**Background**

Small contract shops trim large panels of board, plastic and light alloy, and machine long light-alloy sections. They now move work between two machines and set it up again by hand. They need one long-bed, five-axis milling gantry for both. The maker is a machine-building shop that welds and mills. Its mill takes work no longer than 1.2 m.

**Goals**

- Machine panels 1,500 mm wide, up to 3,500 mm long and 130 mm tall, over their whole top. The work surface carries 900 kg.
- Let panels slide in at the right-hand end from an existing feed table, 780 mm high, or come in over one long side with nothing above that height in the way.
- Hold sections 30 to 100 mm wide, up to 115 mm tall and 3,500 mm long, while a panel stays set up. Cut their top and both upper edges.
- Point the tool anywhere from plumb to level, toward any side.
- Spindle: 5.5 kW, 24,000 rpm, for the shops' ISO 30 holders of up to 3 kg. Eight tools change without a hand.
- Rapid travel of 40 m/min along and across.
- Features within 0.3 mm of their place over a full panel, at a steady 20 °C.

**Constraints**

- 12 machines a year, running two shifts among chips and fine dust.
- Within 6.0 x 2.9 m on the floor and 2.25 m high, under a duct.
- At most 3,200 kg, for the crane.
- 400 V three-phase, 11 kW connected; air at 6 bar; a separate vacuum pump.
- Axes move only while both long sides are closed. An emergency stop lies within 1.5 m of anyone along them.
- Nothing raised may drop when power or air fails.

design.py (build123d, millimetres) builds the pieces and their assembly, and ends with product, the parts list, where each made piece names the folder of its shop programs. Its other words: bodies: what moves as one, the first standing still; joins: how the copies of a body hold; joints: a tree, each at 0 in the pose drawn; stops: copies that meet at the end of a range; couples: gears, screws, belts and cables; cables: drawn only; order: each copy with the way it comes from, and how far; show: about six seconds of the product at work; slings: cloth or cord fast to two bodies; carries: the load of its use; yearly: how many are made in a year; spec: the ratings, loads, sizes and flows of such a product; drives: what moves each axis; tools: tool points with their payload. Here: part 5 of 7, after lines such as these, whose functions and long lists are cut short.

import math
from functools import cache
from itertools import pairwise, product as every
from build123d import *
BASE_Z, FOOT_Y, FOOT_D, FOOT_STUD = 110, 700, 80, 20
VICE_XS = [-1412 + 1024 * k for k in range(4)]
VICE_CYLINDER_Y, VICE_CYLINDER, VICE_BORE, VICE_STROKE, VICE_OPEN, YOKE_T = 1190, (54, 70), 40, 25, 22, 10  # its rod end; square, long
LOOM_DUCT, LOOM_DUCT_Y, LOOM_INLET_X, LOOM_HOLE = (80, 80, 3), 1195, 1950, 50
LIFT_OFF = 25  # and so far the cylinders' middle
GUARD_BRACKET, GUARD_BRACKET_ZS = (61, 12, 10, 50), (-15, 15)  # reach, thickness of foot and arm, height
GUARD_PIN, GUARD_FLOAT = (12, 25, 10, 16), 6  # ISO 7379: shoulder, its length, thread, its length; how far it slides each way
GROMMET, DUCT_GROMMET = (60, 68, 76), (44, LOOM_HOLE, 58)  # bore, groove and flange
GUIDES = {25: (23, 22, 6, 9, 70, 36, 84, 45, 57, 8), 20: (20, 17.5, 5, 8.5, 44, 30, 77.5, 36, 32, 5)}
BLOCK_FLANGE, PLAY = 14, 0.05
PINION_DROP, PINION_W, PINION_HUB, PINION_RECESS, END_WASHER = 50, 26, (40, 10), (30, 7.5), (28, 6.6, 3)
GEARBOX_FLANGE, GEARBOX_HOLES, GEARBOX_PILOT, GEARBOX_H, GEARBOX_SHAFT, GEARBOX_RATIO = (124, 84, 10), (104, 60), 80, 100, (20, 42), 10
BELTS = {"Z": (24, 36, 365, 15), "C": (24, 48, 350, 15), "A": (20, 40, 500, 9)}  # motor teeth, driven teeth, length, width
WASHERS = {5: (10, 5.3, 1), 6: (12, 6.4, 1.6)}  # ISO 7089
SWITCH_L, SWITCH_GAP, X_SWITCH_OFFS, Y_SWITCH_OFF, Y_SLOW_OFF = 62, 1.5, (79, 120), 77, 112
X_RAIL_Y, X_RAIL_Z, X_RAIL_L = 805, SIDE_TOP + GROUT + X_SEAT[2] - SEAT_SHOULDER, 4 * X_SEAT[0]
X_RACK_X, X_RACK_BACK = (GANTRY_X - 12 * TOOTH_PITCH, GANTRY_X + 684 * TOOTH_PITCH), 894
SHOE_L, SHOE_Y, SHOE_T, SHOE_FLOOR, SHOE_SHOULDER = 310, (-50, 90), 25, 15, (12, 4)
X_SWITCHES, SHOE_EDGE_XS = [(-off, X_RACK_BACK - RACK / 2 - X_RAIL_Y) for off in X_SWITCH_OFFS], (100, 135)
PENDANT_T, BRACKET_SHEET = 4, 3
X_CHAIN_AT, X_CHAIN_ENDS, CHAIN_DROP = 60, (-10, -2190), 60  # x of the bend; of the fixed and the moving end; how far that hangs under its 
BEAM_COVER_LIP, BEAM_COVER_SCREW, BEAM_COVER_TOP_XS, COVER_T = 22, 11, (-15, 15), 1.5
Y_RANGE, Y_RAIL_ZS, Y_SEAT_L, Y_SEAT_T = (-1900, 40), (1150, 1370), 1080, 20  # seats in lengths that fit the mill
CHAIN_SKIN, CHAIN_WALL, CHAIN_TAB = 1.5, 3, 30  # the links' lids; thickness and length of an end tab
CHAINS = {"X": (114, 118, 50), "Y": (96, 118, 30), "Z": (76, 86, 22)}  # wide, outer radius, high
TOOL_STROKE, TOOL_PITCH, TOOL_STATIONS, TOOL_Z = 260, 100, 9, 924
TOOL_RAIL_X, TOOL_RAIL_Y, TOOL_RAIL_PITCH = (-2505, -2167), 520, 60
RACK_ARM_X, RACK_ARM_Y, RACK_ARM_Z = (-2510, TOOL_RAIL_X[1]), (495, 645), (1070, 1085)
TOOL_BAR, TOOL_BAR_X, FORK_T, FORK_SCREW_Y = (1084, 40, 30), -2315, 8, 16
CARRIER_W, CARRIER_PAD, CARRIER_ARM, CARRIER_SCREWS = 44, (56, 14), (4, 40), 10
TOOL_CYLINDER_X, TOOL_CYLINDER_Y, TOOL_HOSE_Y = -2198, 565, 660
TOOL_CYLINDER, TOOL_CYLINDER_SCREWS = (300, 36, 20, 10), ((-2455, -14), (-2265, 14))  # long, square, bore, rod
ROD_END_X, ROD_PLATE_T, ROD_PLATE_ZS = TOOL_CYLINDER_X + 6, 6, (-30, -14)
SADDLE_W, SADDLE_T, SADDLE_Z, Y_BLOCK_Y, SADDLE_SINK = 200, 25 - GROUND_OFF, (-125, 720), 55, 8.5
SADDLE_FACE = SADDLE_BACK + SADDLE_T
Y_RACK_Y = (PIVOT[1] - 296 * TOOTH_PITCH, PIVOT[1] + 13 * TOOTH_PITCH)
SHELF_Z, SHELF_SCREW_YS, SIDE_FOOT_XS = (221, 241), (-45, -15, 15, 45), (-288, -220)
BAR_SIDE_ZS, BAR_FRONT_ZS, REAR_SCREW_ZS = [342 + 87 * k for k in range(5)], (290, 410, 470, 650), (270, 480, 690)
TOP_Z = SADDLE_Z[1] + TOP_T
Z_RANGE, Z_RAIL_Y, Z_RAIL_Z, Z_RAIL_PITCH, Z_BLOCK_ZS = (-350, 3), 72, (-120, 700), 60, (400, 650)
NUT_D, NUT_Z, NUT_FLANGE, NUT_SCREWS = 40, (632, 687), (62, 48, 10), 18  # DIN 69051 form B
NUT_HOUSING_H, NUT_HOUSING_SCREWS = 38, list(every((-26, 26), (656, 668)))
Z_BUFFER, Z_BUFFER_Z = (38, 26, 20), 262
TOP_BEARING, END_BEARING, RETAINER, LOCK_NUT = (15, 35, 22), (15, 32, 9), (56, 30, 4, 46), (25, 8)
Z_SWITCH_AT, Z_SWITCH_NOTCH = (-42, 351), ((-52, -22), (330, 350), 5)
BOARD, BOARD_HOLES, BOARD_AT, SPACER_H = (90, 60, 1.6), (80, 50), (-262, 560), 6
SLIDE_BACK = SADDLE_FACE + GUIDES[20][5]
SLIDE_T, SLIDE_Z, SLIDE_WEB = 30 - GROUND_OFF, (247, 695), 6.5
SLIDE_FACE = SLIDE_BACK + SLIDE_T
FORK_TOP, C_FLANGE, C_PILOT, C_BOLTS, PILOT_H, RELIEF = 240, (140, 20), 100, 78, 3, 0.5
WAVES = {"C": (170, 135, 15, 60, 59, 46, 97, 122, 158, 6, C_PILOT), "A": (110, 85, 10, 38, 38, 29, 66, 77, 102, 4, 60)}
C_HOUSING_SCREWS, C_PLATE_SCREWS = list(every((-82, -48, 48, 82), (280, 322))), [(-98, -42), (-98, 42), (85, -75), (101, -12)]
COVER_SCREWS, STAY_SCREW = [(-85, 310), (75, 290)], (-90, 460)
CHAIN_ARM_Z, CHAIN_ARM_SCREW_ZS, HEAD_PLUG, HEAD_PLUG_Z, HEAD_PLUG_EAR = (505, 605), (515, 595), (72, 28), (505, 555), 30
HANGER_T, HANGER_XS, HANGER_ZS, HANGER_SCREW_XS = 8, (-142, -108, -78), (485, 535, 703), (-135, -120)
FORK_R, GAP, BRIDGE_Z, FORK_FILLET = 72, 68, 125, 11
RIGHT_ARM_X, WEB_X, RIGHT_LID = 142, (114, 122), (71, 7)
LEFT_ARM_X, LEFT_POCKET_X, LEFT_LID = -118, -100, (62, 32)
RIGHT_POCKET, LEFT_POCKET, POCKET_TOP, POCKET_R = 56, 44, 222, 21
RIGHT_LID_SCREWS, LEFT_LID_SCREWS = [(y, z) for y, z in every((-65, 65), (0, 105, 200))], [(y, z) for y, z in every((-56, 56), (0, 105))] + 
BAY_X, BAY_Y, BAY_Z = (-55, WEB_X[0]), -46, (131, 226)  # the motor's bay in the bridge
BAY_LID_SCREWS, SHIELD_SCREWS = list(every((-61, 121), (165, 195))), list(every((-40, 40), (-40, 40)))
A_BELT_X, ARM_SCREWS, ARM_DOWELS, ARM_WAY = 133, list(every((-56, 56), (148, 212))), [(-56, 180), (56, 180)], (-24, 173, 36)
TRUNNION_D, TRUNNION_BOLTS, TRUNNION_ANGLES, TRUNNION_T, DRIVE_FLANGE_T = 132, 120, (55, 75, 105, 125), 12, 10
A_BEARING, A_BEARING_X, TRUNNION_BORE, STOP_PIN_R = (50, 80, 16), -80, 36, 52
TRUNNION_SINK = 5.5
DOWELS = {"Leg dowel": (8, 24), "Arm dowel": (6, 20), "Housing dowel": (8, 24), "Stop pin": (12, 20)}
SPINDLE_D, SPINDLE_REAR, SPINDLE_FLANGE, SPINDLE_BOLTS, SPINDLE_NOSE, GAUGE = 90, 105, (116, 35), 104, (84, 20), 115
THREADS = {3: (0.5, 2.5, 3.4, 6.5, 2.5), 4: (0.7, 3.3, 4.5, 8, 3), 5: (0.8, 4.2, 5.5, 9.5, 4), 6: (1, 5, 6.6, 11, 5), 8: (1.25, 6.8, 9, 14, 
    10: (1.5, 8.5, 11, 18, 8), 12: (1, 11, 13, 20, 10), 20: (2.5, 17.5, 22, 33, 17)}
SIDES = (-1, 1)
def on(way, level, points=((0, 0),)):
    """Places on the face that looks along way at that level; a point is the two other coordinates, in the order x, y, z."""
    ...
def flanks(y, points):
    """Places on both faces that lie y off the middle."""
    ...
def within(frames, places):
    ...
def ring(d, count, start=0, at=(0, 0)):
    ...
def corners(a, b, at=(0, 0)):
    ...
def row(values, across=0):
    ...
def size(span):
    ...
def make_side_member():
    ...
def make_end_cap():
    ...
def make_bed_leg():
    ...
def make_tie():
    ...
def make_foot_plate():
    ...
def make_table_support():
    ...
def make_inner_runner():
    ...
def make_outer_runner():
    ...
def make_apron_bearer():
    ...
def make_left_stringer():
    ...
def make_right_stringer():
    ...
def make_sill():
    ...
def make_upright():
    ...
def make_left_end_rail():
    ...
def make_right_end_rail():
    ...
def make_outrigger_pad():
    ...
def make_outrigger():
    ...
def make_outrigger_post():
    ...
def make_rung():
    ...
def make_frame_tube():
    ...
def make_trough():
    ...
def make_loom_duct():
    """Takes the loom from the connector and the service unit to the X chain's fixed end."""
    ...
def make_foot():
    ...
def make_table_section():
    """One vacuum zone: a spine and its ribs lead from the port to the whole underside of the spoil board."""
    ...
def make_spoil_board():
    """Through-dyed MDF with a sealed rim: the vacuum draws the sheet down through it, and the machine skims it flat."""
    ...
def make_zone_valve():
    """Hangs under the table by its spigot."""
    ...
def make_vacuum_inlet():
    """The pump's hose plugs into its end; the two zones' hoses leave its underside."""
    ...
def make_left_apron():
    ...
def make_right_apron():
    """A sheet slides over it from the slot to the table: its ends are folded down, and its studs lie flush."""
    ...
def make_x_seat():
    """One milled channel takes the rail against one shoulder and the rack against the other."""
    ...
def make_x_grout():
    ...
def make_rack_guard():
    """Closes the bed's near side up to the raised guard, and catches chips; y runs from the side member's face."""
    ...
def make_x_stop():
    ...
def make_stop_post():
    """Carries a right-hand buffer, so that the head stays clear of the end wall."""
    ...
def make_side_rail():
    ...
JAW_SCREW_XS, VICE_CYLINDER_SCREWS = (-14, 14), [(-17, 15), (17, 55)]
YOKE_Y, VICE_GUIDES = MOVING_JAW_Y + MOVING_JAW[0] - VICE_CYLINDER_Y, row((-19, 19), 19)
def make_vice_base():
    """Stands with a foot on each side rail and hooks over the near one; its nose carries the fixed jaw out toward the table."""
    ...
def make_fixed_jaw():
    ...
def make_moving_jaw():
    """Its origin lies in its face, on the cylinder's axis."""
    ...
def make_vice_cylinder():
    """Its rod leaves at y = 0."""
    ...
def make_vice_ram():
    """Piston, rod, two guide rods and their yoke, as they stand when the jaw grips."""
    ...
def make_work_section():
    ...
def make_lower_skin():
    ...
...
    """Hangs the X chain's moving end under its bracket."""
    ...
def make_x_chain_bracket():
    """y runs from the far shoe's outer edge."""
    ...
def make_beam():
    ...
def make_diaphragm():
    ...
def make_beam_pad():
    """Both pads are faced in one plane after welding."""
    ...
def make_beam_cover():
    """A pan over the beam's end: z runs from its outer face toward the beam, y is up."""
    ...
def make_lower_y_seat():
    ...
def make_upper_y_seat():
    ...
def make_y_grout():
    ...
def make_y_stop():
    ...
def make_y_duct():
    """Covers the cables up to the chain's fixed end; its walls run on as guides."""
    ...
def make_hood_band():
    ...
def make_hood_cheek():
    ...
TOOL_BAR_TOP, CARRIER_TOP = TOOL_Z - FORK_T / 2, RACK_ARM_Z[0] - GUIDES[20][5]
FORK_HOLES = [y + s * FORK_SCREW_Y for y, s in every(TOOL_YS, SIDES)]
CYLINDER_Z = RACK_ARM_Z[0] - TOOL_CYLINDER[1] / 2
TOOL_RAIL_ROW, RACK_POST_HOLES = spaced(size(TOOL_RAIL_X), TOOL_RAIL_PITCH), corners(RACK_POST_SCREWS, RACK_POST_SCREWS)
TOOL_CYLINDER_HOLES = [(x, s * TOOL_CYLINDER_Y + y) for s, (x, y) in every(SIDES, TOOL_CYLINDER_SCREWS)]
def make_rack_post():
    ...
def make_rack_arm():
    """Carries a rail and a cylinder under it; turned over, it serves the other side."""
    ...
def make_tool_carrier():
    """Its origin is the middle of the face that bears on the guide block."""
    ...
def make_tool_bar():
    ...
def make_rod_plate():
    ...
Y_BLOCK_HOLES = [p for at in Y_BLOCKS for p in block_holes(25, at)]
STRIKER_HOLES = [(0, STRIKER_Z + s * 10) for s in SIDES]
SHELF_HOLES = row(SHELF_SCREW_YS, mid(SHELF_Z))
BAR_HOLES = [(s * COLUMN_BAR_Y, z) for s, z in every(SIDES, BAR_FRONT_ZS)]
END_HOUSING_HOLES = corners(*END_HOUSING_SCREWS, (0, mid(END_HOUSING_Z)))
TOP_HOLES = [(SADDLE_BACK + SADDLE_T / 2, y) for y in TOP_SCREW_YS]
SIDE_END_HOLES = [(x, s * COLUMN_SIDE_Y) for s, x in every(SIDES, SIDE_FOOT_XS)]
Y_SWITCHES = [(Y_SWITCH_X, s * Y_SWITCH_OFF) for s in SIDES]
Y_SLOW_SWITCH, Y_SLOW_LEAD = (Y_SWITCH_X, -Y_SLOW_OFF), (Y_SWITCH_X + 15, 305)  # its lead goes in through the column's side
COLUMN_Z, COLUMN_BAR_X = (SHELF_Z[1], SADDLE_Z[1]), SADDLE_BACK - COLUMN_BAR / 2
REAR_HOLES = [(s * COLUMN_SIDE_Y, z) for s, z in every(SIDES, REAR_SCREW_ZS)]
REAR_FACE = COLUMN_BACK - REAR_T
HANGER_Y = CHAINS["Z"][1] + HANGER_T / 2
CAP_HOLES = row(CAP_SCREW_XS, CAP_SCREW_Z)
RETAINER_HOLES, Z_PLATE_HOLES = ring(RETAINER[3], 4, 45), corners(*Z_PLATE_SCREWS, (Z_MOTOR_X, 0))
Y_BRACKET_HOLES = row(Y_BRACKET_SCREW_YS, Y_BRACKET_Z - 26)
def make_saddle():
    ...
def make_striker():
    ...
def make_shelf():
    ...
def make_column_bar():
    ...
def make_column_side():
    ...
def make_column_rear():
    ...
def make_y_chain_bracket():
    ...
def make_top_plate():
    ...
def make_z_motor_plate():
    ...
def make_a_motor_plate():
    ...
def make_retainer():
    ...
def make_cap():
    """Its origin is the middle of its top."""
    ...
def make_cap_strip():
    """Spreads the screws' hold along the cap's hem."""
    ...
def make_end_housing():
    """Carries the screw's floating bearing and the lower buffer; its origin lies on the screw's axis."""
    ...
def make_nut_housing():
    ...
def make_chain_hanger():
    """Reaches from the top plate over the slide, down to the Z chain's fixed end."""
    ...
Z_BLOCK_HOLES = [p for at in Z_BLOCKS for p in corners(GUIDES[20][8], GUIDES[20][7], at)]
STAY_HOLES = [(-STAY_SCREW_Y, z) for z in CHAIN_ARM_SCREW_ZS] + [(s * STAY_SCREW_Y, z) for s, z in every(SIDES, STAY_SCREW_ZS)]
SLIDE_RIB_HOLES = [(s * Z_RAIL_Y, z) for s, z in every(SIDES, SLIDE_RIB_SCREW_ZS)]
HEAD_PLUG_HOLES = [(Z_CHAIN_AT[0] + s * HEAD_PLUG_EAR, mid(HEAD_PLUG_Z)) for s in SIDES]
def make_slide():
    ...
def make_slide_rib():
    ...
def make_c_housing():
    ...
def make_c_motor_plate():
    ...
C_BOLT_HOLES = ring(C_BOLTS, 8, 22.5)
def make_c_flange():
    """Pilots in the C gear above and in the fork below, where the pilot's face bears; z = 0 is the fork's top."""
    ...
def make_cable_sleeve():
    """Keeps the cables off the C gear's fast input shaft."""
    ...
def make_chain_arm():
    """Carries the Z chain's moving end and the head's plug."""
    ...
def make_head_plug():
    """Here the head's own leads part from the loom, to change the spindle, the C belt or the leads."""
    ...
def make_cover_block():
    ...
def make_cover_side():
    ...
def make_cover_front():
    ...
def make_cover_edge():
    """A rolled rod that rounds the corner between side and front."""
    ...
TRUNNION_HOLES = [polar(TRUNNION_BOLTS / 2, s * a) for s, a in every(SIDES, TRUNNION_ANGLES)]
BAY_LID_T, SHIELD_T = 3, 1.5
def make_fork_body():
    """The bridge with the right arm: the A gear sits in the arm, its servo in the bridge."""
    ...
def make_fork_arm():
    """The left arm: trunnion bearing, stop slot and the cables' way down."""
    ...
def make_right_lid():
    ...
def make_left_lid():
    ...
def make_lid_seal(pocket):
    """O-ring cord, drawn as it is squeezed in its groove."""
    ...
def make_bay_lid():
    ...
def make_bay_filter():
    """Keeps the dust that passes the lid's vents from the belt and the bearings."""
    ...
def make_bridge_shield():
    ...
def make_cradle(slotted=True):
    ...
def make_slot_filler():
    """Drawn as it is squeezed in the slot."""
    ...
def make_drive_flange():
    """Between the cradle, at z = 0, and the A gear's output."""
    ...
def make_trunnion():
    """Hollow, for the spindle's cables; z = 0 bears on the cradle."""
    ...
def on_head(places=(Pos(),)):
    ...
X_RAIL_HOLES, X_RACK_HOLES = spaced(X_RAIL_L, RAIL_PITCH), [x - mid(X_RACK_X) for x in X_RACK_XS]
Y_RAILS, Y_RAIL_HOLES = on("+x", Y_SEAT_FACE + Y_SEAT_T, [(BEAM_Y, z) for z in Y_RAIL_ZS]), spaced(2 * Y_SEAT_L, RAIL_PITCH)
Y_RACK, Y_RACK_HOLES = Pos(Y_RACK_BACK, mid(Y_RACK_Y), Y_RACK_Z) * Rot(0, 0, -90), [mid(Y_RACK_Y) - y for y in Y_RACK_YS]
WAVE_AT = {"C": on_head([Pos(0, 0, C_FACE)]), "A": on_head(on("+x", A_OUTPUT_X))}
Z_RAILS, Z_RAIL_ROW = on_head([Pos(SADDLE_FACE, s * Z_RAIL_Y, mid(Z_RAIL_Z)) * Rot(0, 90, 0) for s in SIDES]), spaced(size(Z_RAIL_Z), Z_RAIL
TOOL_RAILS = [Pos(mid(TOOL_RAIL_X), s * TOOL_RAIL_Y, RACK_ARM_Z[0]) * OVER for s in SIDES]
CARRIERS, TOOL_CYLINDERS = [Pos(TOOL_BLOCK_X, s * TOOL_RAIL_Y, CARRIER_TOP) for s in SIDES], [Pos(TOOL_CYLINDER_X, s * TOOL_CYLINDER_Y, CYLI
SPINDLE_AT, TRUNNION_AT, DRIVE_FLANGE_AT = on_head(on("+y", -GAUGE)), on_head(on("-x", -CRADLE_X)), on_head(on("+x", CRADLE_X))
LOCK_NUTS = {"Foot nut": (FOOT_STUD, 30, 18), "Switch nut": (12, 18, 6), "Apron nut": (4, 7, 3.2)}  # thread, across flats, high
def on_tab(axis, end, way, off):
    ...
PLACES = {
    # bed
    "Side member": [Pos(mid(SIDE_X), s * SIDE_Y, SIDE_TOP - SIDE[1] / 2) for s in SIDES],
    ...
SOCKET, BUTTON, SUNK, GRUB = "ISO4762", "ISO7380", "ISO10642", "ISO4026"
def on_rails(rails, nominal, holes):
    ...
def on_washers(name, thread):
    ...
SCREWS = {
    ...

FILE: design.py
    "Chain block screw": (SOCKET, 5, 14, on_tab("X", 1, "+z", CHAIN_DROP + BRACKET_SHEET)),
    "Y chain screw": (SOCKET, 5, 14, on_tab("Y", 0, "+z", 0) + on_tab("Y", 1, "+z", 0)),
    "Z chain screw": (BUTTON, 5, 10, on_tab("Z", 0, "+z", 0) + on_tab("Z", 1, "-z", -CHAIN_WALL)),
    "Rack arm screw": (SOCKET, 8, 30, within(PLACES["Rack post"], on("+z", size(RACK_ARM_Z), RACK_POST_HOLES))),
    "Tool rail screw": (SOCKET, 5, 20, on_rails(TOOL_RAILS, 20, TOOL_RAIL_ROW)),
    "Carrier screw": (SOCKET, 5, 20, within(CARRIERS, on("-z", -CARRIER_PAD[1], block_holes(20)))),
    "Tool bar screw": (SOCKET, 6, 45, within(PLACES["Tool bar"], on("-z", -TOOL_BAR[2], corners(2 * TOOL_RAIL_Y, 2 * CARRIER_SCREWS)))),
    "Tool fork screw": (SOCKET, 6, 20, on("+z", TOOL_Z + FORK_T / 2, [(TOOL_BAR_X, y) for y in FORK_HOLES])),
    "Cylinder screw": (SOCKET, 4, 45, on("-z", RACK_ARM_Z[0] - TOOL_CYLINDER[1], TOOL_CYLINDER_HOLES)),
    "Rod plate screw": (SOCKET, 5, 16, on("+x", ROD_END_X + ROD_PLATE_T, [(s * TOOL_RAIL_Y, CARRIER_TOP + z) for s, z in every(SIDES, ROD_PLATE_ZS)])),
    "Rod screw": (SOCKET, 6, 16, on("+x", ROD_END_X + ROD_PLATE_T, row((-TOOL_CYLINDER_Y, TOOL_CYLINDER_Y), CYLINDER_Z))),
    "Y block screw": (SOCKET, 8, 30, on_head(on("+x", SADDLE_FACE - SADDLE_SINK, Y_BLOCK_HOLES))),
    "Saddle screw": (SOCKET, 8, 30, on_head(on("+x", SADDLE_FACE - SADDLE_SINK, STRIKER_HOLES + SHELF_HOLES))),
    "Column bar screw": (SOCKET, 5, 30, on_head(on("+x", SADDLE_FACE - 6, BAR_HOLES))),
    "Column side screw": (BUTTON, 5, 20, on_head(flanks(SADDLE_W / 2, [(COLUMN_BAR_X, z) for z in BAR_SIDE_ZS]))),
    "Column foot screw": (SOCKET, 5, 30, on_head(on("-z", SHELF_Z[0], SIDE_END_HOLES))),
    "Column rear screw": (BUTTON, 4, 16, on_head(on("-x", REAR_FACE, REAR_HOLES))),
    "Y bracket screw": (BUTTON, 5, 10, on_head(on("-x", REAR_FACE - BRACKET_SHEET, Y_BRACKET_HOLES))),
    "Top plate screw": (SOCKET, 8, 40, on_head(on("+z", TOP_Z, TOP_HOLES))),
    "Column top screw": (SOCKET, 5, 35, on_head(on("+z", TOP_Z, SIDE_END_HOLES))),
    "Hanger screw": (SOCKET, 4, 35, on_head(on("+z", TOP_Z, row(HANGER_SCREW_XS, HANGER_Y)))),
    "Retainer screw": (SOCKET, 4, 12, within(PLACES["Retainer"], on("+z", RETAINER[2], RETAINER_HOLES))),
    "Cap screw": (BUTTON, 4, 10, on_head(flanks(SADDLE_W / 2 + 2 * COVER_T, CAP_HOLES))),
    "Z rail screw": (SOCKET, 5, 20, on_rails(Z_RAILS, 20, Z_RAIL_ROW)),
    "End housing screw": (SOCKET, 5, 55, on_head(on("+x", SLIDE_FACE - SLIDE_WEB - 2 - 6, END_HOUSING_HOLES))),
    "Ball nut screw": (SOCKET, 6, 20, within(PLACES["Ball nut"], on("+z", NUT_FLANGE[2], corners(2 * NUT_SCREWS, 2 * NUT_SCREWS)))),
    "Nut housing screw": (SOCKET, 6, 20, on_head(on("+x", SLIDE_FACE, NUT_HOUSING_SCREWS))),
    "Z block screw": (SOCKET, 5, 30, on_head(on("+x", SLIDE_FACE - 5.5, Z_BLOCK_HOLES))),
    "C housing screw": (SOCKET, 8, 35, on_head(on("-x", SLIDE_BACK + 10, C_HOUSING_SCREWS))),
    "Rib screw": (SOCKET, 8, 35, on_head(on("-x", SLIDE_BACK + 10, SLIDE_RIB_HOLES))),
    "Plug screw": (SOCKET, 5, 35, on_head(on("+y", HEAD_PLUG[1] - CHAINS["Z"][1], HEAD_PLUG_HOLES))),
    "Stay screw": (SOCKET, 5, 30, on_head(on("-x", SLIDE_BACK + 12, STAY_HOLES))),
    "C gear screw": (SOCKET, 6, 55, within(WAVE_AT["C"], on("+z", WAVES["C"][3], wave_housing_holes("C")))),
    "C plate screw": (SOCKET, 6, 20, on_washers("C plate washer", 6)),
    "Cover screw": (BUTTON, 4, 10, on_head(flanks(SADDLE_W / 2, [*COVER_SCREWS, STAY_SCREW]))),
    "C flange screw": (SOCKET, 6, 25, on_head(on("-z", FORK_TOP + 7, wave_output_holes("C")))),
    "Fork screw": (SOCKET, 8, 30, on_head(on("-z", BAY_Z[1], C_BOLT_HOLES))),
    "Arm screw": (SOCKET, 8, 50, on_head(on("-x", LEFT_ARM_X + 13, ARM_SCREWS))),
    "A gear screw": (SOCKET, 4, 16, on_head(on("+x", WEB_X[1], wave_housing_holes("A")))),
    "Right lid screw": (SOCKET, 4, 12, on_head(on("+x", RIGHT_ARM_X + RIGHT_LID[1] - 4, RIGHT_LID_SCREWS))),
    "Left lid screw": (SOCKET, 4, 35, on_head(on("-x", LEFT_ARM_X - LEFT_LID[1] + 5, LEFT_LID_SCREWS))),
    "Bay lid screw": (BUTTON, 4, 10, on_head(on("+y", FORK_R + BAY_LID_T, BAY_LID_SCREWS))),
    "Shield screw": (BUTTON, 4, 8, on_head(on("-z", BRIDGE_Z - SHIELD_T, SHIELD_SCREWS))),
    "A output screw": (SOCKET, 4, 12, within(DRIVE_FLANGE_AT, on("-z", 4.5, wave_output_holes("A")))),
    "Drive flange screw": (SOCKET, 5, 20, within(DRIVE_FLANGE_AT, on("+z", DRIVE_FLANGE_T, TRUNNION_HOLES))),
    "Trunnion screw": (SOCKET, 5, 16, within(TRUNNION_AT, on("+z", TRUNNION_T - TRUNNION_SINK, TRUNNION_HOLES))),
    "Spindle screw": (SOCKET, 5, 40, within(SPINDLE_AT, on("-z", SPINDLE_FLANGE_Z - SPINDLE_FLANGE[1] + 6, ring(SPINDLE_BOLTS, 6, 30)))),
}
PLACES |= {name: places for name, (*_, places) in SCREWS.items()}


def placed(name, piece):
    return [at * piece for at in PLACES[name]]


def screws(name):
    return placed(name, make_screw(*SCREWS[name][:3]))


if __name__ == "__main__":
    assembly = Compound(children=[
        *placed("Side member", make_side_member()),  # Side member
        *placed("End cap", make_end_cap()),  # End cap
        *placed("Bed leg", make_bed_leg()),  # Bed leg
        *placed("Tie", make_tie()),  # Tie
        *placed("Foot plate", make_foot_plate()),  # Foot plate
        *placed("Table support", make_table_support()),  # Table support
        *placed("Inner runner", make_inner_runner()),  # Inner runner
        *placed("Outer runner", make_outer_runner()),  # Outer runner
        *placed("Apron bearer", make_apron_bearer()),  # Apron bearer
        *placed("Left stringer", make_left_stringer()),  # Left stringer
        *placed("Right stringer", make_right_stringer()),  # Right stringer
        *placed("Sill", make_sill()),  # Sill
        *placed("Upright", make_upright()),  # Upright
        *placed("Left end rail", make_left_end_rail()),  # Left end rail
        *placed("Right end rail", make_right_end_rail()),  # Right end rail
        *placed("Rack post", make_rack_post()),  # Rack post

        *placed("Outrigger pad", make_outrigger_pad()),  # Outrigger pad
        *placed("Outrigger", make_outrigger()),  # Outrigger
        *placed("Outrigger post", make_outrigger_post()),  # Outrigger post
        *placed("Rung", make_rung()),  # Rung
        *placed("Frame tube", make_frame_tube()),  # Frame tube
        *placed("Trough", make_trough()),  # Trough
        *placed("Loom duct", make_loom_duct()),  # Loom duct
        *placed("Duct grommet", make_grommet(DUCT_GROMMET, LOOM_DUCT[2])),  # Duct grommet
        *placed("Foot", make_foot()),  # Foot
        *placed("Foot nut", make_nut(*LOCK_NUTS["Foot nut"])),  # Foot nut
        *placed("Table section", make_table_section()),  # Table section
        *placed("Spoil board", make_spoil_board()),  # Spoil board
        *placed("Zone valve", make_zone_valve()),  # Zone valve
        *placed("Left apron", make_left_apron()),  # Left apron
        *placed("Right apron", make_right_apron()),  # Right apron
        *placed("Apron stud", make_clinch_stud()),  # Apron stud
        *placed("Apron nut", make_nut(*LOCK_NUTS["Apron nut"])),  # Apron nut
        *placed("X seat", make_x_seat()),  # X seat
        *placed("X grout", make_x_grout()),  # X grout
        *placed("X rail", make_rail(25, X_RAIL_L, X_RAIL_HOLES)),  # X rail
        *placed("X rack", make_rack(size(X_RACK_X), X_RACK_HOLES)),  # X rack
        *placed("Rack guard", make_rack_guard()),  # Rack guard
        *placed("X stop", make_x_stop()),  # X stop
        *placed("Buffer", make_buffer()),  # Buffer
        *placed("Stop post", make_stop_post()),  # Stop post
        *placed("Side rail", make_side_rail()),  # Side rail
        *placed("Vice base", make_vice_base()),  # Vice base
        *placed("Fixed jaw", make_fixed_jaw()),  # Fixed jaw
        *placed("Moving jaw", make_moving_jaw()),  # Moving jaw
        *placed("Vice cylinder", make_vice_cylinder()),  # Vice cylinder
        *placed("Vice ram", make_vice_ram()),  # Vice ram
        *placed("Work section", make_work_section()),  # Work section
        *placed("Base connector", make_base_connector()),  # Base connector
        *placed("Vacuum inlet", make_vacuum_inlet()),  # Vacuum inlet
        *placed("Earth lug", make_earth_lug()),  # Earth lug
        *placed("Tool setter", make_tool_setter()),  # Tool setter
        *placed("Stop button", make_stop_button()),  # Stop button
        *placed("Guard button", make_guard_button()),  # Guard button
        *placed("Lower skin", make_lower_skin()),  # Lower skin
        *placed("Left upper skin", make_left_upper_skin()),  # Left upper skin
        *placed("Right upper skin", make_right_upper_skin()),  # Right upper skin
        *placed("Left lower liner", make_left_lower_liner()),  # Left lower liner
        *placed("Left upper liner", make_left_upper_liner()),  # Left upper liner
        *placed("Right lower liner", make_right_lower_liner()),  # Right lower liner
        *placed("Right upper liner", make_right_upper_liner()),  # Right upper liner
        *placed("Lower bar", make_lower_bar()),  # Lower bar
        *placed("Upper bar", make_upper_bar()),  # Upper bar
        *placed("Wall rail", make_wall_rail()),  # Wall rail
        *placed("Slot jamb", make_slot_jamb()),  # Slot jamb
        *placed("Post", make_post()),  # Post
        *placed("Opposite post", make_opposite_post()),  # Opposite post
        *placed("Post cap", make_post_cap()),  # Post cap
        *placed("Lift barrel", make_lift_barrel()),  # Lift barrel
        *placed("Lift carriage", make_lift_carriage()),  # Lift carriage
        *placed("Lift idler", make_lift_idler()),  # Lift idler
        *placed("Guard bracket", make_guard_bracket()),  # Guard bracket
        *placed("Guard pin", make_guard_pin()),  # Guard pin
        *placed("Guard rail", make_guard_rail()),  # Guard rail
        *placed("Guard stile", make_guard_stile()),  # Guard stile
        *placed("Pane", make_pane()),  # Pane
        *placed("Pane gasket", make_pane_gasket()),  # Pane gasket
        *placed("Unit base", make_unit_base()),  # Unit base
        *placed("Unit runner", make_unit_runner()),  # Unit runner
        *placed("Air panel", make_air_panel()),  # Air panel
        *placed("Unit hood", make_unit_hood()),  # Unit hood
        *placed("Unit door", make_unit_door()),  # Unit door
        *placed("Clinch nut", make_clinch_nut()),  # Clinch nut
        *placed("Long vent hood", make_long_vent_hood()),  # Long vent hood
        *placed("Short vent hood", make_short_vent_hood()),  # Short vent hood
        *placed("Chiller", make_chiller()),  # Chiller
        *placed("Air regulator", make_air_regulator()),  # Air regulator
        *placed("Valve terminal", make_valve_terminal()),  # Valve terminal
        *placed("Sensor board", make_sensor_board()),  # Sensor board
        *placed("Spacer", make_ring(6, 3.2, SPACER_H)),  # Spacer
        *placed("X block", make_block(25)),  # X block
        *placed("Shoe", make_shoe()),  # Shoe
        *placed("Leg flange", make_leg_flange()),  # Leg flange
        *placed("Leg web", make_leg_web()),  # Leg web
        *placed("Rear rib", make_rear_rib()),  # Rear rib
        *placed("Front rib", make_front_rib()),  # Front rib
        *placed("Near leg cover", make_near_leg_cover()),  # Near leg cover
        *placed("Far leg cover", make_far_leg_cover()),  # Far leg cover
        *placed("X chain bracket", make_x_chain_bracket()),  # X chain bracket
        *placed("Chain block", make_chain_block()),  # Chain block
        *placed("Grommet", make_grommet()),  # Grommet
        *placed("Pendant rest", make_pendant_rest()),  # Pendant rest
        *placed("Beam", make_beam()),  # Beam
        *placed("Diaphragm", make_diaphragm()),  # Diaphragm
        *placed("Beam cover", make_beam_cover()),  # Beam cover
        *placed("Beam pad", make_beam_pad()),  # Beam pad
        *placed("Leg dowel", make_dowel(*DOWELS["Leg dowel"])),  # Leg dowel
        *placed("Gearbox", make_gearbox()),  # Gearbox
        *placed("Gearbox output", make_gearbox_output()),  # Gearbox output
        *placed("Gearbox input", make_gearbox_input()),  # Gearbox input
        *placed("Pinion", make_pinion()),  # Pinion
        *placed("End washer", make_ring(*END_WASHER)),  # End washer
        *placed("Gearbox washer", make_ring(*WASHERS[6])),  # Gearbox washer
        *placed("X servo", make_servo("X")),  # X servo
        *placed("X rotor", make_servo_shaft("X")),  # X rotor
        *placed("Y servo", make_servo("Y")),  # Y servo
        *placed("Y rotor", make_servo_shaft("Y")),  # Y rotor
        *placed("Z servo", make_servo("Z")),  # Z servo
        *placed("Z rotor", make_servo_shaft("Z")),  # Z rotor
        *placed("C servo", make_servo("C")),  # C servo
        *placed("C rotor", make_servo_shaft("C")),  # C rotor
        *placed("A servo", make_servo("A")),  # A servo
        *placed("A rotor", make_servo_shaft("A")),  # A rotor
        *placed("Limit switch", make_limit_switch()),  # Limit switch
        *placed("Switch nut", make_nut(*LOCK_NUTS["Switch nut"])),  # Switch nut
        *placed("Lower Y seat", make_lower_y_seat()),  # Lower Y seat
        *placed("Upper Y seat", make_upper_y_seat()),  # Upper Y seat
        *placed("Y grout", make_y_grout()),  # Y grout
        *placed("Y rail", make_rail(25, 2 * Y_SEAT_L, Y_RAIL_HOLES)),  # Y rail
        *placed("Y rack", make_rack(size(Y_RACK_Y), Y_RACK_HOLES)),  # Y rack
        *placed("Y stop", make_y_stop()),  # Y stop
        *placed("Y duct", make_y_duct()),  # Y duct
        *placed("Hood band", make_hood_band()),  # Hood band
        *placed("Hood cheek", make_hood_cheek()),  # Hood cheek
        *placed("X chain", make_chain("X")),  # X chain
        *placed("Y chain", make_chain("Y")),  # Y chain
        *placed("Z chain", make_chain("Z")),  # Z chain
        *placed("X chain nut", make_chain_nut()),  # X chain nut
        *placed("Y chain nut", make_chain_nut()),  # Y chain nut
        *placed("Rack arm", make_rack_arm()),  # Rack arm
        *placed("Tool rail", make_rail(20, size(TOOL_RAIL_X), TOOL_RAIL_ROW)),  # Tool rail
        *placed("Tool block", make_block(20)),  # Tool block
        *placed("Tool carrier", make_tool_carrier()),  # Tool carrier
        *placed("Tool bar", make_tool_bar()),  # Tool bar
        *placed("Tool cylinder", make_tool_cylinder()),  # Tool cylinder
        *placed("Tool rod", make_tool_rod()),  # Tool rod
        *placed("Rod plate", make_rod_plate()),  # Rod plate
        *placed("Tool fork", make_tool_fork()),  # Tool fork
        *placed("Tool", make_tool()),  # Tool
        *placed("Y block", make_block(25)),  # Y block
        *placed("Saddle", make_saddle()),  # Saddle
        *placed("Shelf", make_shelf()),  # Shelf
        *placed("Column rear", make_column_rear()),  # Column rear
        *placed("Y chain bracket", make_y_chain_bracket()),  # Y chain bracket
        *placed("Top plate", make_top_plate()),  # Top plate
        *placed("Striker", make_striker()),  # Striker
        *placed("Column bar", make_column_bar()),  # Column bar
        *placed("Column side", make_column_side()),  # Column side
        *placed("Cap", make_cap()),  # Cap
        *placed("Cap strip", make_cap_strip()),  # Cap strip
        *placed("Chain hanger", make_chain_hanger()),  # Chain hanger
        *placed("Z rail", make_rail(20, size(Z_RAIL_Z), Z_RAIL_ROW)),  # Z rail
        *placed("Ball screw", make_ball_screw()),  # Ball screw
        *placed("Ball nut", make_ball_nut()),  # Ball nut
        *placed("Nut housing", make_nut_housing()),  # Nut housing
        *placed("End housing", make_end_housing()),  # End housing
        *placed("Retainer", make_retainer()),  # Retainer
        *placed("Lock nut", make_lock_nut()),  # Lock nut
        *placed("Top bearing inner", make_inner_ring(*TOP_BEARING)),  # Top bearing inner
        *placed("Top bearing outer", make_outer_ring(*TOP_BEARING)),  # Top bearing outer
        *placed("End bearing inner", make_inner_ring(*END_BEARING)),  # End bearing inner
        *placed("End bearing outer", make_outer_ring(*END_BEARING)),  # End bearing outer
        *placed("Z buffer", make_ring(*Z_BUFFER)),  # Z buffer
        *placed("Z motor plate", make_z_motor_plate()),  # Z motor plate
        *placed("Z plate washer", make_ring(*WASHERS[6])),  # Z plate washer
        *placed("Z motor pulley", make_pulley("Z motor pulley")),  # Z motor pulley
        *placed("Z screw pulley", make_pulley("Z screw pulley")),  # Z screw pulley
        *placed("C motor pulley", make_pulley("C motor pulley")),  # C motor pulley
        *placed("C gear pulley", make_pulley("C gear pulley")),  # C gear pulley
        *placed("A motor pulley", make_pulley("A motor pulley")),  # A motor pulley
        *placed("A gear pulley", make_pulley("A gear pulley")),  # A gear pulley
        *placed("Screw key", make_screw_key()),  # Screw key
        *placed("Z belt", make_belt("Z")),  # Z belt
        *placed("C belt", make_belt("C")),  # C belt
        *placed("A belt", make_belt("A")),  # A belt
        *placed("Z block", make_block(20)),  # Z block
        *placed("Slide", make_slide()),  # Slide
        *placed("Slide rib", make_slide_rib()),  # Slide rib
        *placed("C housing", make_c_housing()),  # C housing
        *placed("Housing dowel", make_dowel(*DOWELS["Housing dowel"])),  # Housing dowel
        *placed("C motor plate", make_c_motor_plate()),  # C motor plate
        *placed("Chain arm", make_chain_arm()),  # Chain arm
        *placed("Head plug", make_head_plug()),  # Head plug
        *placed("Cover block", make_cover_block()),  # Cover block
        *placed("Cover front", make_cover_front()),  # Cover front
        *placed("Fork body", make_fork_body()),  # Fork body
        *placed("Fork arm", make_fork_arm()),  # Fork arm
        *placed("Cradle", make_cradle()),  # Cradle
        *placed("Slot filler", make_slot_filler()),  # Slot filler
        *placed("Cover side", make_cover_side()),  # Cover side
        *placed("Cover edge", make_cover_edge()),  # Cover edge
        *placed("C gear housing", make_wave_housing("C")),  # C gear housing
        *placed("C gear output", make_wave_output("C")),  # C gear output
        *placed("C gear input", make_wave_input("C")),  # C gear input
        *placed("A gear housing", make_wave_housing("A")),  # A gear housing
        *placed("A gear output", make_wave_output("A")),  # A gear output
        *placed("A gear input", make_wave_input("A")),  # A gear input
        *placed("C flange", make_c_flange()),  # C flange
        *placed("Cable sleeve", make_cable_sleeve()),  # Cable sleeve
        *placed("C plate washer", make_ring(*WASHERS[6])),  # C plate washer
        *placed("A motor plate", make_a_motor_plate()),  # A motor plate
        *placed("A plate washer", make_ring(*WASHERS[5])),  # A plate washer
        *placed("Arm dowel", make_dowel(*DOWELS["Arm dowel"])),  # Arm dowel
        *placed("Right lid", make_right_lid()),  # Right lid
        *placed("Right seal", make_lid_seal(RIGHT_POCKET)),  # Right seal
        *placed("Left lid", make_left_lid()),  # Left lid
        *placed("Left seal", make_lid_seal(LEFT_POCKET)),  # Left seal
        *placed("Bay lid", make_bay_lid()),  # Bay lid
        *placed("Bay filter", make_bay_filter()),  # Bay filter
        *placed("Bridge shield", make_bridge_shield()),  # Bridge shield
        *placed("Drive flange", make_drive_flange()),  # Drive flange
        *placed("Trunnion", make_trunnion()),  # Trunnion
        *placed("Stop pin", make_dowel(*DOWELS["Stop pin"])),  # Stop pin
        *placed("A bearing inner", make_inner_ring(*A_BEARING)),  # A bearing inner
        *placed("A bearing outer", make_outer_ring(*A_BEARING)),  # A bearing outer
        *placed("Spindle housing", make_spindle_housing()),  # Spindle housing
        *placed("Spindle shaft", make_spindle_shaft()),  # Spindle shaft
        *screws("Table screw"),  # Table screw
        *screws("X jack screw"),  # X jack screw
        *screws("X seat screw"),  # X seat screw
        *screws("X rail screw"),  # X rail screw
        *screws("X rack screw"),  # X rack screw
        *screws("X stop screw"),  # X stop screw
        *screws("Post stud"),  # Post stud
        *screws("Side rail screw"),  # Side rail screw
        *screws("Rack guard screw"),  # Rack guard screw
        *screws("Vice screw"),  # Vice screw
        *screws("Jaw screw"),  # Jaw screw
        *screws("Vice cylinder screw"),  # Vice cylinder screw
        *screws("Moving jaw screw"),  # Moving jaw screw
        *screws("Earth screw"),  # Earth screw
        *screws("Connector screw"),  # Connector screw
        *screws("Setter screw"),  # Setter screw
        *screws("Button screw"),  # Button screw
        *screws("Wall screw"),  # Wall screw
        *screws("Lower post screw"),  # Lower post screw
        *screws("Upper post screw"),  # Upper post screw
        *screws("Lift screw"),  # Lift screw
        *screws("Carriage screw"),  # Carriage screw
        *screws("Stile screw"),  # Stile screw
        *screws("Hood screw"),  # Hood screw
        *screws("Door screw"),  # Door screw
        *screws("Unit screw"),  # Unit screw
        *screws("Chiller screw"),  # Chiller screw
        *screws("Air panel screw"),  # Air panel screw
        *screws("Board screw"),  # Board screw
        *screws("X block screw"),  # X block screw
        *screws("Leg screw"),  # Leg screw
        *screws("Leg cover screw"),  # Leg cover screw
        *screws("Beam cover screw"),  # Beam cover screw
        *screws("X bracket screw"),  # X bracket screw
        *screws("Gearbox screw"),  # Gearbox screw
        *screws("Servo screw"),  # Servo screw
        *screws("C servo screw"),  # C servo screw
        *screws("Z servo screw"),  # Z servo screw
        *screws("A servo screw"),  # A servo screw
        *screws("Z plate screw"),  # Z plate screw
        *screws("A plate screw"),  # A plate screw
        *screws("Pinion screw"),  # Pinion screw
        *screws("Pulley screw"),  # Pulley screw
        *screws("Y jack screw"),  # Y jack screw
        *screws("Y seat screw"),  # Y seat screw
        *screws("Y rail screw"),  # Y rail screw
        *screws("Y rack screw"),  # Y rack screw
        *screws("Y stop screw"),  # Y stop screw
        *screws("Duct screw"),  # Duct screw
        *screws("X chain screw"),  # X chain screw
        *screws("Chain block screw"),  # Chain block screw
        *screws("Y chain screw"),  # Y chain screw
        *screws("Z chain screw"),  # Z chain screw
        *screws("Rack arm screw"),  # Rack arm screw
        *screws("Tool rail screw"),  # Tool rail screw
        *screws("Carrier screw"),  # Carrier screw
        *screws("Tool bar screw"),  # Tool bar screw
        *screws("Tool fork screw"),  # Tool fork screw
        *screws("Cylinder screw"),  # Cylinder screw
        *screws("Rod plate screw"),  # Rod plate screw
        *screws("Rod screw"),  # Rod screw
        *screws("Y block screw"),  # Y block screw
        *screws("Saddle screw"),  # Saddle screw
        *screws("Column bar screw"),  # Column bar screw
        *screws("Column side screw"),  # Column side screw
        *screws("Column foot screw"),  # Column foot screw
        *screws("Column rear screw"),  # Column rear screw
        *screws("Y bracket screw"),  # Y bracket screw
        *screws("Top plate screw"),  # Top plate screw
        *screws("Column top screw"),  # Column top screw
        *screws("Hanger screw"),  # Hanger screw
        *screws("Retainer screw"),  # Retainer screw
        *screws("Cap screw"),  # Cap screw
        *screws("Z rail screw"),  # Z rail screw
        *screws("End housing screw"),  # End housing screw
        *screws("Ball nut screw"),  # Ball nut screw
        *screws("Nut housing screw"),  # Nut housing screw
        *screws("Z block screw"),  # Z block screw
        *screws("C housing screw"),  # C housing screw
        *screws("Rib screw"),  # Rib screw
        *screws("Plug screw"),  # Plug screw
        *screws("Stay screw"),  # Stay screw
        *screws("C gear screw"),  # C gear screw
        *screws("C plate screw"),  # C plate screw
        *screws("Cover screw"),  # Cover screw
        *screws("C flange screw"),  # C flange screw
        *screws("Fork screw"),  # Fork screw
        *screws("Arm screw"),  # Arm screw
        *screws("A gear screw"),  # A gear screw
        *screws("Right lid screw"),  # Right lid screw
        *screws("Left lid screw"),  # Left lid screw
        *screws("Bay lid screw"),  # Bay lid screw
        *screws("Shield screw"),  # Shield screw
        *screws("A output screw"),  # A output screw
        *screws("Drive flange screw"),  # Drive flange screw
        *screws("Trunnion screw"),  # Trunnion screw
        *screws("Spindle screw"),  # Spindle screw
    ])


# ---------------------------------------------------------------- what each piece is made of, or bought as
STEEL, SHEET, ALLOY, SOFT_ALLOY, EXTRUDED = "mild steel S235", "steel DC01", "aluminium 6061-T6", "aluminium 5052-H32", "aluminium 6063-T6"
GREY, PALE, BLUE, GREEN, DARK, SLATE = "#9a9a9a paint", "#c8c8c8 paint", "#2a82dc paint", "#35a535 paint", "#333333 paint", "#747474 paint"
BED_PIECES = (
    "Side member", "End cap", "Bed leg", "Tie", "Foot plate", "Table support", "Inner runner", "Outer runner", "Apron bearer", "Left stringer", "Right stringer",
    "Sill", "Upright", "Left end rail", "Right end rail", "Rack post", "Outrigger pad", "Outrigger", "Outrigger post", "Rung", "Frame tube", "Trough", "Loom duct",
)
LEG_PIECES = ("Shoe", "Leg web", "Rear rib", "Front rib", "Leg flange")
MADE = [
    (STEEL, GREY, *BED_PIECES, *LEG_PIECES, "Beam", "Diaphragm", "Beam pad", "Lower bar", "Upper bar", "Wall rail", "Slot jamb"),
    (STEEL, "steel", "X seat", "Lower Y seat", "Upper Y seat"),
    (STEEL, "blackened steel", "X stop", "Stop post", "Y stop", "Striker", "Retainer", "Rod plate", "Z motor plate", "A motor plate"),
    ("steel C45", "blackened steel", "C flange", "Drive flange", "Trunnion"),
    (SHEET, GREY, "Lower skin", "Left upper skin", "Right upper skin", "Left lower liner", "Right lower liner", "Left upper liner",
        "Right upper liner", "Y duct", "Hood band", "Hood cheek", "X chain bracket", "Y chain bracket", "Rack guard"),
    (SHEET, PALE, "Left apron", "Right apron"),
    (SHEET, BLUE, "Post", "Opposite post", "Post cap", "Near leg cover", "Far leg cover", "Pendant rest", "Beam cover", "Cap", "Cap strip"),
    (STEEL, GREEN, "Air panel", "Unit runner"),
    (STEEL, PALE, "Saddle"),
    (STEEL, BLUE, "Slide", "Slide rib"),
    (SHEET, GREEN, "Unit base", "Unit hood", "Unit door", "Long vent hood", "Short vent hood"),
    (EXTRUDED, DARK, "Guard rail", "Guard stile", "Side rail"),
    (ALLOY, "aluminium", "Guard bracket", "Chain block", "Rack arm", "Tool carrier", "Tool bar", "Shelf", "Column bar", "Column side", "Top plate", "End housing",
        "Nut housing", "Chain hanger", "Chain arm", "Cover block", "C housing", "C motor plate", "Cable sleeve"),
    (ALLOY, SLATE, "Vice base", "Fixed jaw", "Moving jaw", "Fork body", "Fork arm", "Right lid", "Left lid"),
    (ALLOY, GREY, "Cradle"),
    (SOFT_ALLOY, "aluminium", "Column rear"),
    (SOFT_ALLOY, SLATE, "Bay lid", "Bridge shield"),
    (SOFT_ALLOY, BLUE, "Cover side", "Cover front", "Cover edge"),
    ("phenolic laminate", "#f5b43c plastic", "Table section"),
    ("MDF", "#f5b43c plastic", "Spoil board"),
    ("PC", "#52a3cc plastic", "Pane"),
    ("FR4", "green", "Sensor board"),
]


def threads(d, places, depth, male=False, pitch=None):
    """Threads of a bought piece, from each place down its axis."""
    return [{"male": male, "d": d, "pitch": pitch or THREADS[d][0], "from": tuple(at.position), "to": tuple((at * Pos(0, 0, -depth)).position)} for at in places]


def bought(name, material, finish, grams, thread_list=()):
    return {"bought": name, "material": material, "finish": finish, "grams": round(grams), **({"threads": thread_list} if thread_list else {})}


def unit(name, finish, **parts):
    """The parts of one bought unit: grams, or grams and threads."""
    return {part.replace("_", " "): bought(name, "steel", finish if k == 0 else "steel", *(value if isinstance(value, tuple) else (value,)))
        for k, (part, value) in enumerate(parts.items())}


def block_threads(nominal):
    h, screw = GUIDES[nominal][5], GUIDES[nominal][9]
    return threads(screw, on("+z", h, block_holes(nominal)), BLOCK_FLANGE if nominal == 25 else screw + 2)


SERVO_RATINGS = {"X": (750, "", 2600), "Y": (750, "", 2600), "Z": (1000, " with 24 V brake", 4000),
    "C": (750, " with 24 V brake", 3400), "A": (400, " with 24 V brake", 1700)}  # watts, brake, grams
SLIDE_THREADS = threads(6, on("+x", CARRIAGE_FACE, [(0, z) for z in GUARD_BRACKET_ZS]), 12)
BOUGHT = {
    **{name: {"bought": f"{standard} M{d}x{length}"} for name, (standard, d, length, _) in SCREWS.items()},
    **{name: {"bought": f"ISO2338 {d}x{length}"} for name, (d, length) in DOWELS.items() if "dowel" in name},
    **{f"{axis} plate washer": {"bought": f"ISO7089 M{thread}"} for axis, thread in (("Z", 6), ("C", 6), ("A", 5))},
    **{f"{axis} chain nut": {"bought": "ISO7040 M5"} for axis in "XY"},
    "Gearbox washer": {"bought": "ISO7089 M6"}, "End washer": bought("hardened shaft end washer 28 x 6.6 x 3", "steel", "blackened steel", 14),
    "Apron stud": {"bought": "STUD M4x35"}, "Apron nut": {"bought": "ISO4032 M4"},
    "Guard pin": bought("ISO 7379 shoulder screw 12 x 25, M10", "steel", "blackened steel", 48, threads(GUARD_PIN[2], on("+z", 0), GUARD_PIN[3], male=True)),
    "X grout": bought("epoxy resin machine grout, under the X seats", "epoxy", "#555555 plastic", 3400),
    "Y grout": bought("epoxy resin machine grout, under the Y seats", "epoxy", "#555555 plastic", 1000),
    "Work section": bought("aluminium section 120 x 130 x 3, the work", "aluminium", "#dcdcdc paint", 15100) | {"prop": True},
    "Stop pin": bought("ISO 8734 hardened dowel pin 12 m6 x 20", "steel", "steel", 18),
    "Clinch nut": {"bought": "CLINCH M4"},
    "Foot nut": {"bought": "ISO4032 M20"}, "Switch nut": {"bought": "ISO4035 M12x1"},
    "End bearing inner": {"bought": "BEARING 6002"}, "End bearing outer": {"bought": "BEARING 6002"},
    **unit("matched pair of 7202 angular-contact ball bearings, sealed", "steel", Top_bearing_outer=55, Top_bearing_inner=35),
    **unit("6010-2RS deep-groove ball bearing", "steel", A_bearing_outer=160, A_bearing_inner=100),
    "Lock nut": bought("ZM15 precision lock nut M15x1 with its locking pad", "steel", "blackened steel", 18, threads(15, on("+z", LOCK_NUT[1]), LOCK_NUT[1], pitch=1)),
    "Foot": bought("levelling foot 80, stud M20, 20 kN", "steel", "zinc steel", 700, threads(FOOT_STUD, on("+z", BASE_Z + 25), BASE_Z - 5, male=True)),
    "Buffer": bought("rubber buffer 25 x 10, stud M6", "rubber", "black rubber", 12, threads(6, on("+z", 0), 9, male=True)),
    "Z buffer": bought("polyurethane buffer ring 38 x 26 x 20", "rubber", "black rubber", 14),
    "Screw key": bought("DIN 6885 parallel key 4 x 4 x 16", "steel", "steel", 2), "Pane gasket": bought("EPDM glazing strip 8 x 3", "rubber EPDM", "black rubber", 100),
    "Spacer": bought("nylon spacer 6 x 3.2 x 6", "PA6", "white plastic", 1),
    "Grommet": bought("rubber cable grommet 60, for a 68 hole", "rubber EPDM", "black rubber", 8),
    "Duct grommet": bought("rubber cable grommet 44, for a 50 hole", "rubber EPDM", "black rubber", 6),
    "Bay filter": bought("filter mat G3, 5 thick", "felt", "white plastic", 3),
    "Slot filler": bought("grey EPDM sponge strip 20 x 10, cut 45 long", "foam rubber EPDM", "grey plastic", 2),
    "Earth lug": bought("ring terminal M5, 6 mm2", "copper", "nickel", 3),
    "Right seal": bought("NBR O-ring cord 2 mm", "rubber NBR", "black rubber", 3), "Left seal": bought("NBR O-ring cord 2 mm, short", "rubber NBR", "black rubber", 3),
    "X rail": bought("profile rail 25 x 4800", "steel", "steel", 3.21 * X_RAIL_L), "Y rail": bought("profile rail 25 x 2160", "steel", "steel", 3.21 * 2 * Y_SEAT_L),
    "Z rail": bought("profile rail 20 x 820", "steel", "steel", 2.21 * size(Z_RAIL_Z)),
    "Tool rail": bought("profile rail 20 x 338", "steel", "steel", 2.21 * size(TOOL_RAIL_X)),
    **dict.fromkeys(("X block", "Y block"), bought("flanged ball guide block 25, preloaded, with wipers and grease store, tapped M8", "steel", "steel", 590, block_threads(25))),
    **dict.fromkeys(("Z block", "Tool block"), bought("ball guide block 20 with wipers", "steel", "steel", 300, block_threads(20))),
    "X rack": bought("hardened and ground helical rack, module 2, 4640 long", "steel", "steel", 4.1 * size(X_RACK_X)),
    "Y rack": bought("hardened and ground helical rack, module 2, 2060 long", "steel", "steel", 4.1 * size(Y_RACK_Y)),
    "Pinion": bought("hardened and ground helical pinion, module 2, 24 teeth", "steel", "steel", 400),
    **unit("planetary gearbox 10:1, size 80, 50 Nm, 3 arcmin, with slotted flange", "black paint",
        Gearbox=(1500, threads(6, on("+z", GEARBOX_H, servo_holes("X")), 13)), Gearbox_output=(700, threads(6, on("-z", -GEARBOX_SHAFT[1]), 16)), Gearbox_input=300),
    **{name: part for axis, (watts, brake, grams) in SERVO_RATINGS.items()
        for name, part in unit(f"{axis} axis AC servo motor 400 V {watts} W 3000 rpm{brake}, absolute encoder", "black paint",
            **{f"{axis}_servo": 0.75 * grams, f"{axis}_rotor": 0.25 * grams}).items()},
    **unit("hollow strain wave reducer, size 40, 100:1, with crossed-roller bearing and seals", "steel", C_gear_housing=3400,
        C_gear_output=(2700, threads(6, on("-z", 0, wave_output_holes("C")), 15)), C_gear_input=1600),
    **unit("hollow strain wave reducer, size 25, 100:1, with crossed-roller bearing and seals", "steel",
        A_gear_housing=(900, threads(4, on("+z", WAVES["A"][3], wave_housing_holes("A")), 11)),
            A_gear_output=(700, threads(4, on("-z", 0, wave_output_holes("A")), 10)), A_gear_input=500),
    **unit("ground ball screw 25 x 10 with machined ends and flanged nut", "steel",
        Ball_screw=(1800, threads(15, on("+z", SCREW_THREAD_TOP), SCREW_THREAD_TOP - TOP_Z + 1, male=True, pitch=1)), Ball_nut=450),
    **{name: bought(f"HTD 5M pulley, {teeth} teeth, bore {bore}", "aluminium", "aluminium", 3.2 * teeth,
        threads(4, on("+y", pulley_r(teeth)), pulley_r(teeth) - bore / 2)) for name, (_, teeth, bore) in PULLEYS.items()},
    **{f"{axis} belt": bought(f"HTD 5M toothed belt {length} x {width}", "rubber", "black rubber", length * width / 280) for axis, (*_, length, width) in BELTS.items()},

    **{f"{axis} chain": bought(f"closed energy chain {width} x {h}, with strain relief combs", "PA6", "#c4c4c4 plastic", (sum(CHAIN_RUNS[axis]) + math.pi * r) * h / 30)
        for axis, (width, r, h) in CHAINS.items()},
    **unit("liquid-cooled electrospindle motor 400 V 5.5 kW 24000 rpm, ISO 30, with tandem air release, purge, encoder, thermal switch, "
        "three drawbar sensors and flying leads for 360 deg/m of twist", GREY, Spindle_housing=7500, Spindle_shaft=3000),
    "Head plug": bought("modular plug and socket 400 V 16 A with air and water couplings, keyed", "aluminium", SLATE, 250),
    "Tool": bought("ISO 30 collet holder with 16 mm cutter", "steel", GREEN, 650), "Tool fork": bought("ISO 30 tool clip", "acetal (POM)", "black plastic", 40),
    **unit("square-body air cylinder 20 x 260, cushioned, with two end switches", "aluminium",
        Tool_cylinder=650, Tool_rod=(200, threads(6, on("+x", ROD_END_X - TOOL_CYLINDER_X), 13))),
    **unit("guided compact air cylinder 40 x 25 with pilot-operated check valve", "aluminium",
        Vice_cylinder=(450, threads(6, on("-z", -VICE_CYLINDER[0] / 2, VICE_CYLINDER_SCREWS), 11.5)), Vice_ram=(250, threads(5, on("-y", YOKE_Y, row(JAW_SCREW_XS)), YOKE_T))),
    **unit("guided rodless air cylinder 40 x 635 with second slide, spring-applied brake 1000 N, pilot-operated check valve, throttle and end switch", "aluminium",
        Lift_barrel=(7200, threads(6, on("-x", 0, [(y + LIFT_OFF, z) for y, z in LIFT_SCREWS]), 16)), Lift_carriage=(1300, SLIDE_THREADS), Lift_idler=(200, SLIDE_THREADS)),
    "Limit switch": bought("inductive proximity sensor M12, 24 V, PNP, normally open, 4 mm on all metals", "brass",
        "nickel", 25, threads(12, on("+z", SWITCH_L), SWITCH_L - 4, male=True, pitch=1)),
    "Chiller": bought("slide-in spindle water chiller 400 V 800 W with fan, 3.5 bar pump, filter, flow switch and quick couplings", "steel", GREEN, 28000),
    "Air regulator": bought("filter regulator G1/4, 10 bar, with gauge and pressure switch", "aluminium", "aluminium", 600),
    "Valve terminal": bought("terminal of eight 24 V solenoid air valves in two supply zones", "aluminium", "aluminium", 1400),
    "Zone valve": bought("vacuum valve DN 50, 24 V, that stays as it is when the power fails", "PVC", "#555555 plastic", 900),
    "Vacuum inlet": bought("vacuum manifold with check valve, for one 50 hose in and two out", "PVC", "#555555 plastic", 600),
    "Base connector": bought("modular heavy-duty connector socket 400 V 35 A, keyed", "aluminium", SLATE, 600),
    "Tool setter": bought("tool length sensor 24 V", "steel", "steel", 400),
    "Stop button": bought("emergency stop button 24 V in its box, two channels", "PC", "#c0281e plastic", 160),
    "Guard button": bought("hold-to-run up and down buttons 24 V in their box", "PC", "#c4c4c4 plastic", 160),
}


SWITCH_THREADS = {"Shoe": threads(12, on("+z", SHOE_T, X_SWITCHES), SHOE_T), "Shelf": threads(12, on("+z", SHELF_Z[1], Y_SWITCHES + [Y_SLOW_SWITCH]), size(SHELF_Z)),
    "Saddle": threads(12, on("+x", SADDLE_FACE, [Z_SWITCH_AT]), SADDLE_T)}
PIECES = {name: {"folder": name.lower().replace(" ", "_"), "material": material, "finish": finish,
    **({"threads": SWITCH_THREADS[name]} if name in SWITCH_THREADS else {})} for material, finish, *names in MADE for name in names} | BOUGHT


def copies(name, *numbers):
    return [f"{name}-{k}" for k in numbers or range(1, len(PLACES[name]) + 1)]


def each(*names):
    return [copy for name in names for copy in copies(name)]


def share(name, k, parts=2):
    """The k-th of so many equal shares of a piece's copies."""
    count = len(PLACES[name]) // parts
    return copies(name)[k * count:(k + 1) * count]


def half(k, *names):
    return [copy for name in names for copy in share(name, k)]


def drive_side(k):
    """What turns with the pinion and with the servo's rotor, in drive k of near X, far X and Y."""
    rotor = (copies("X rotor") + copies("Y rotor"))[k]
    return [f"{name}-{k + 1}" for name in ("Gearbox output", "Pinion", "End washer", "Pinion screw")], [f"Gearbox input-{k + 1}", rotor]


def pulley(name):
    return [f"{name}-1", f"Pulley screw-{list(PULLEYS).index(name) + 1}"]


# ---------------------------------------------------------------- bodies, joins and joints
DRIVE_NAMES, GUARD_NAMES, VICE_NAMES = ("x near", "x far", "y"), ("near guard", "far guard"), [f"vice {k + 1}" for k in range(len(VICE_XS))]
GUARD_PIECES = ("Lift carriage", "Lift idler", "Guard bracket", "Carriage screw", "Guard pin", "Guard rail", "Guard stile", "Pane", "Pane gasket", "Stile screw")
BODIES = {
    "bed": each(*BED_PIECES),
    **{name: half(k, *GUARD_PIECES) for k, name in enumerate(GUARD_NAMES)},
    **{name: [f"Vice ram-{k + 1}", f"Moving jaw-{k + 1}", *share("Moving jaw screw", k, 4)] for k, name in enumerate(VICE_NAMES)},
    "gantry": each(
        *LEG_PIECES, "X block", "X block screw", "Near leg cover", "Far leg cover", "Leg cover screw", "Pendant rest", "X chain bracket", "X bracket screw", "X servo",
        "Beam", "Diaphragm", "Beam pad", "Leg dowel", "Leg screw", "Beam cover", "Beam cover screw",
        "Lower Y seat", "Upper Y seat", "Y jack screw", "Y seat screw", "Y grout", "Y rail", "Y rail screw",
        "Y rack", "Y rack screw", "Y stop", "Y stop screw", "Y duct", "Hood band", "Hood cheek", "Duct screw",
        "Y chain", "Chain block", "Chain block screw",
    ) + copies("Gearbox", 1, 2) + copies("Gearbox washer")[:8] + copies("Gearbox screw")[:8] + copies("Servo screw")[:8]
        + copies("Limit switch")[:4] + copies("Switch nut")[:4] + copies("Buffer", 5, 6) + ["Grommet-3"] + share("X chain screw", 1) + share("Y chain screw", 0),
    **{f"{name} {part}": members for k, name in enumerate(DRIVE_NAMES) for part, members in zip(("pinion", "rotor"), drive_side(k))},
    "tool rack": each("Tool block", "Tool carrier", "Carrier screw", "Tool bar", "Tool bar screw", "Tool fork", "Tool fork screw",
        "Tool rod", "Rod plate", "Rod plate screw", "Rod screw") + copies("Tool")[:-1],
    "saddle": each(
        "Y block", "Y block screw", "Saddle", "Striker", "Shelf", "Saddle screw", "Column bar", "Column bar screw", "Column side",
        "Column side screw", "Column foot screw", "Column rear", "Column rear screw",
        "Y chain bracket", "Y bracket screw", "Y chain nut", "Y servo", "Z servo", "Z servo screw", "Z motor plate", "Z plate washer", "Z plate screw", "Top plate",
        "Top plate screw", "Column top screw", "Chain hanger", "Hanger screw", "Cap", "Cap strip", "Cap screw", "Z rail", "Z rail screw",
        "End housing", "End housing screw", "End bearing outer", "Top bearing outer", "Retainer", "Retainer screw", "Z buffer", "Z belt", "Z chain",
    ) + ["Gearbox-3", "Sensor board-3"] + copies("Gearbox washer")[8:] + copies("Gearbox screw")[8:] + copies("Servo screw")[8:]
        + copies("Limit switch")[4:] + copies("Switch nut")[4:] + share("Spacer", 2, 3) + share("Board screw", 2, 3) + share("Y chain screw", 1) + share("Z chain screw", 0),
    "z screw": each("Ball screw", "Top bearing inner", "End bearing inner", "Lock nut", "Screw key") + pulley("Z screw pulley"),
    "z rotor": each("Z rotor") + pulley("Z motor pulley"),
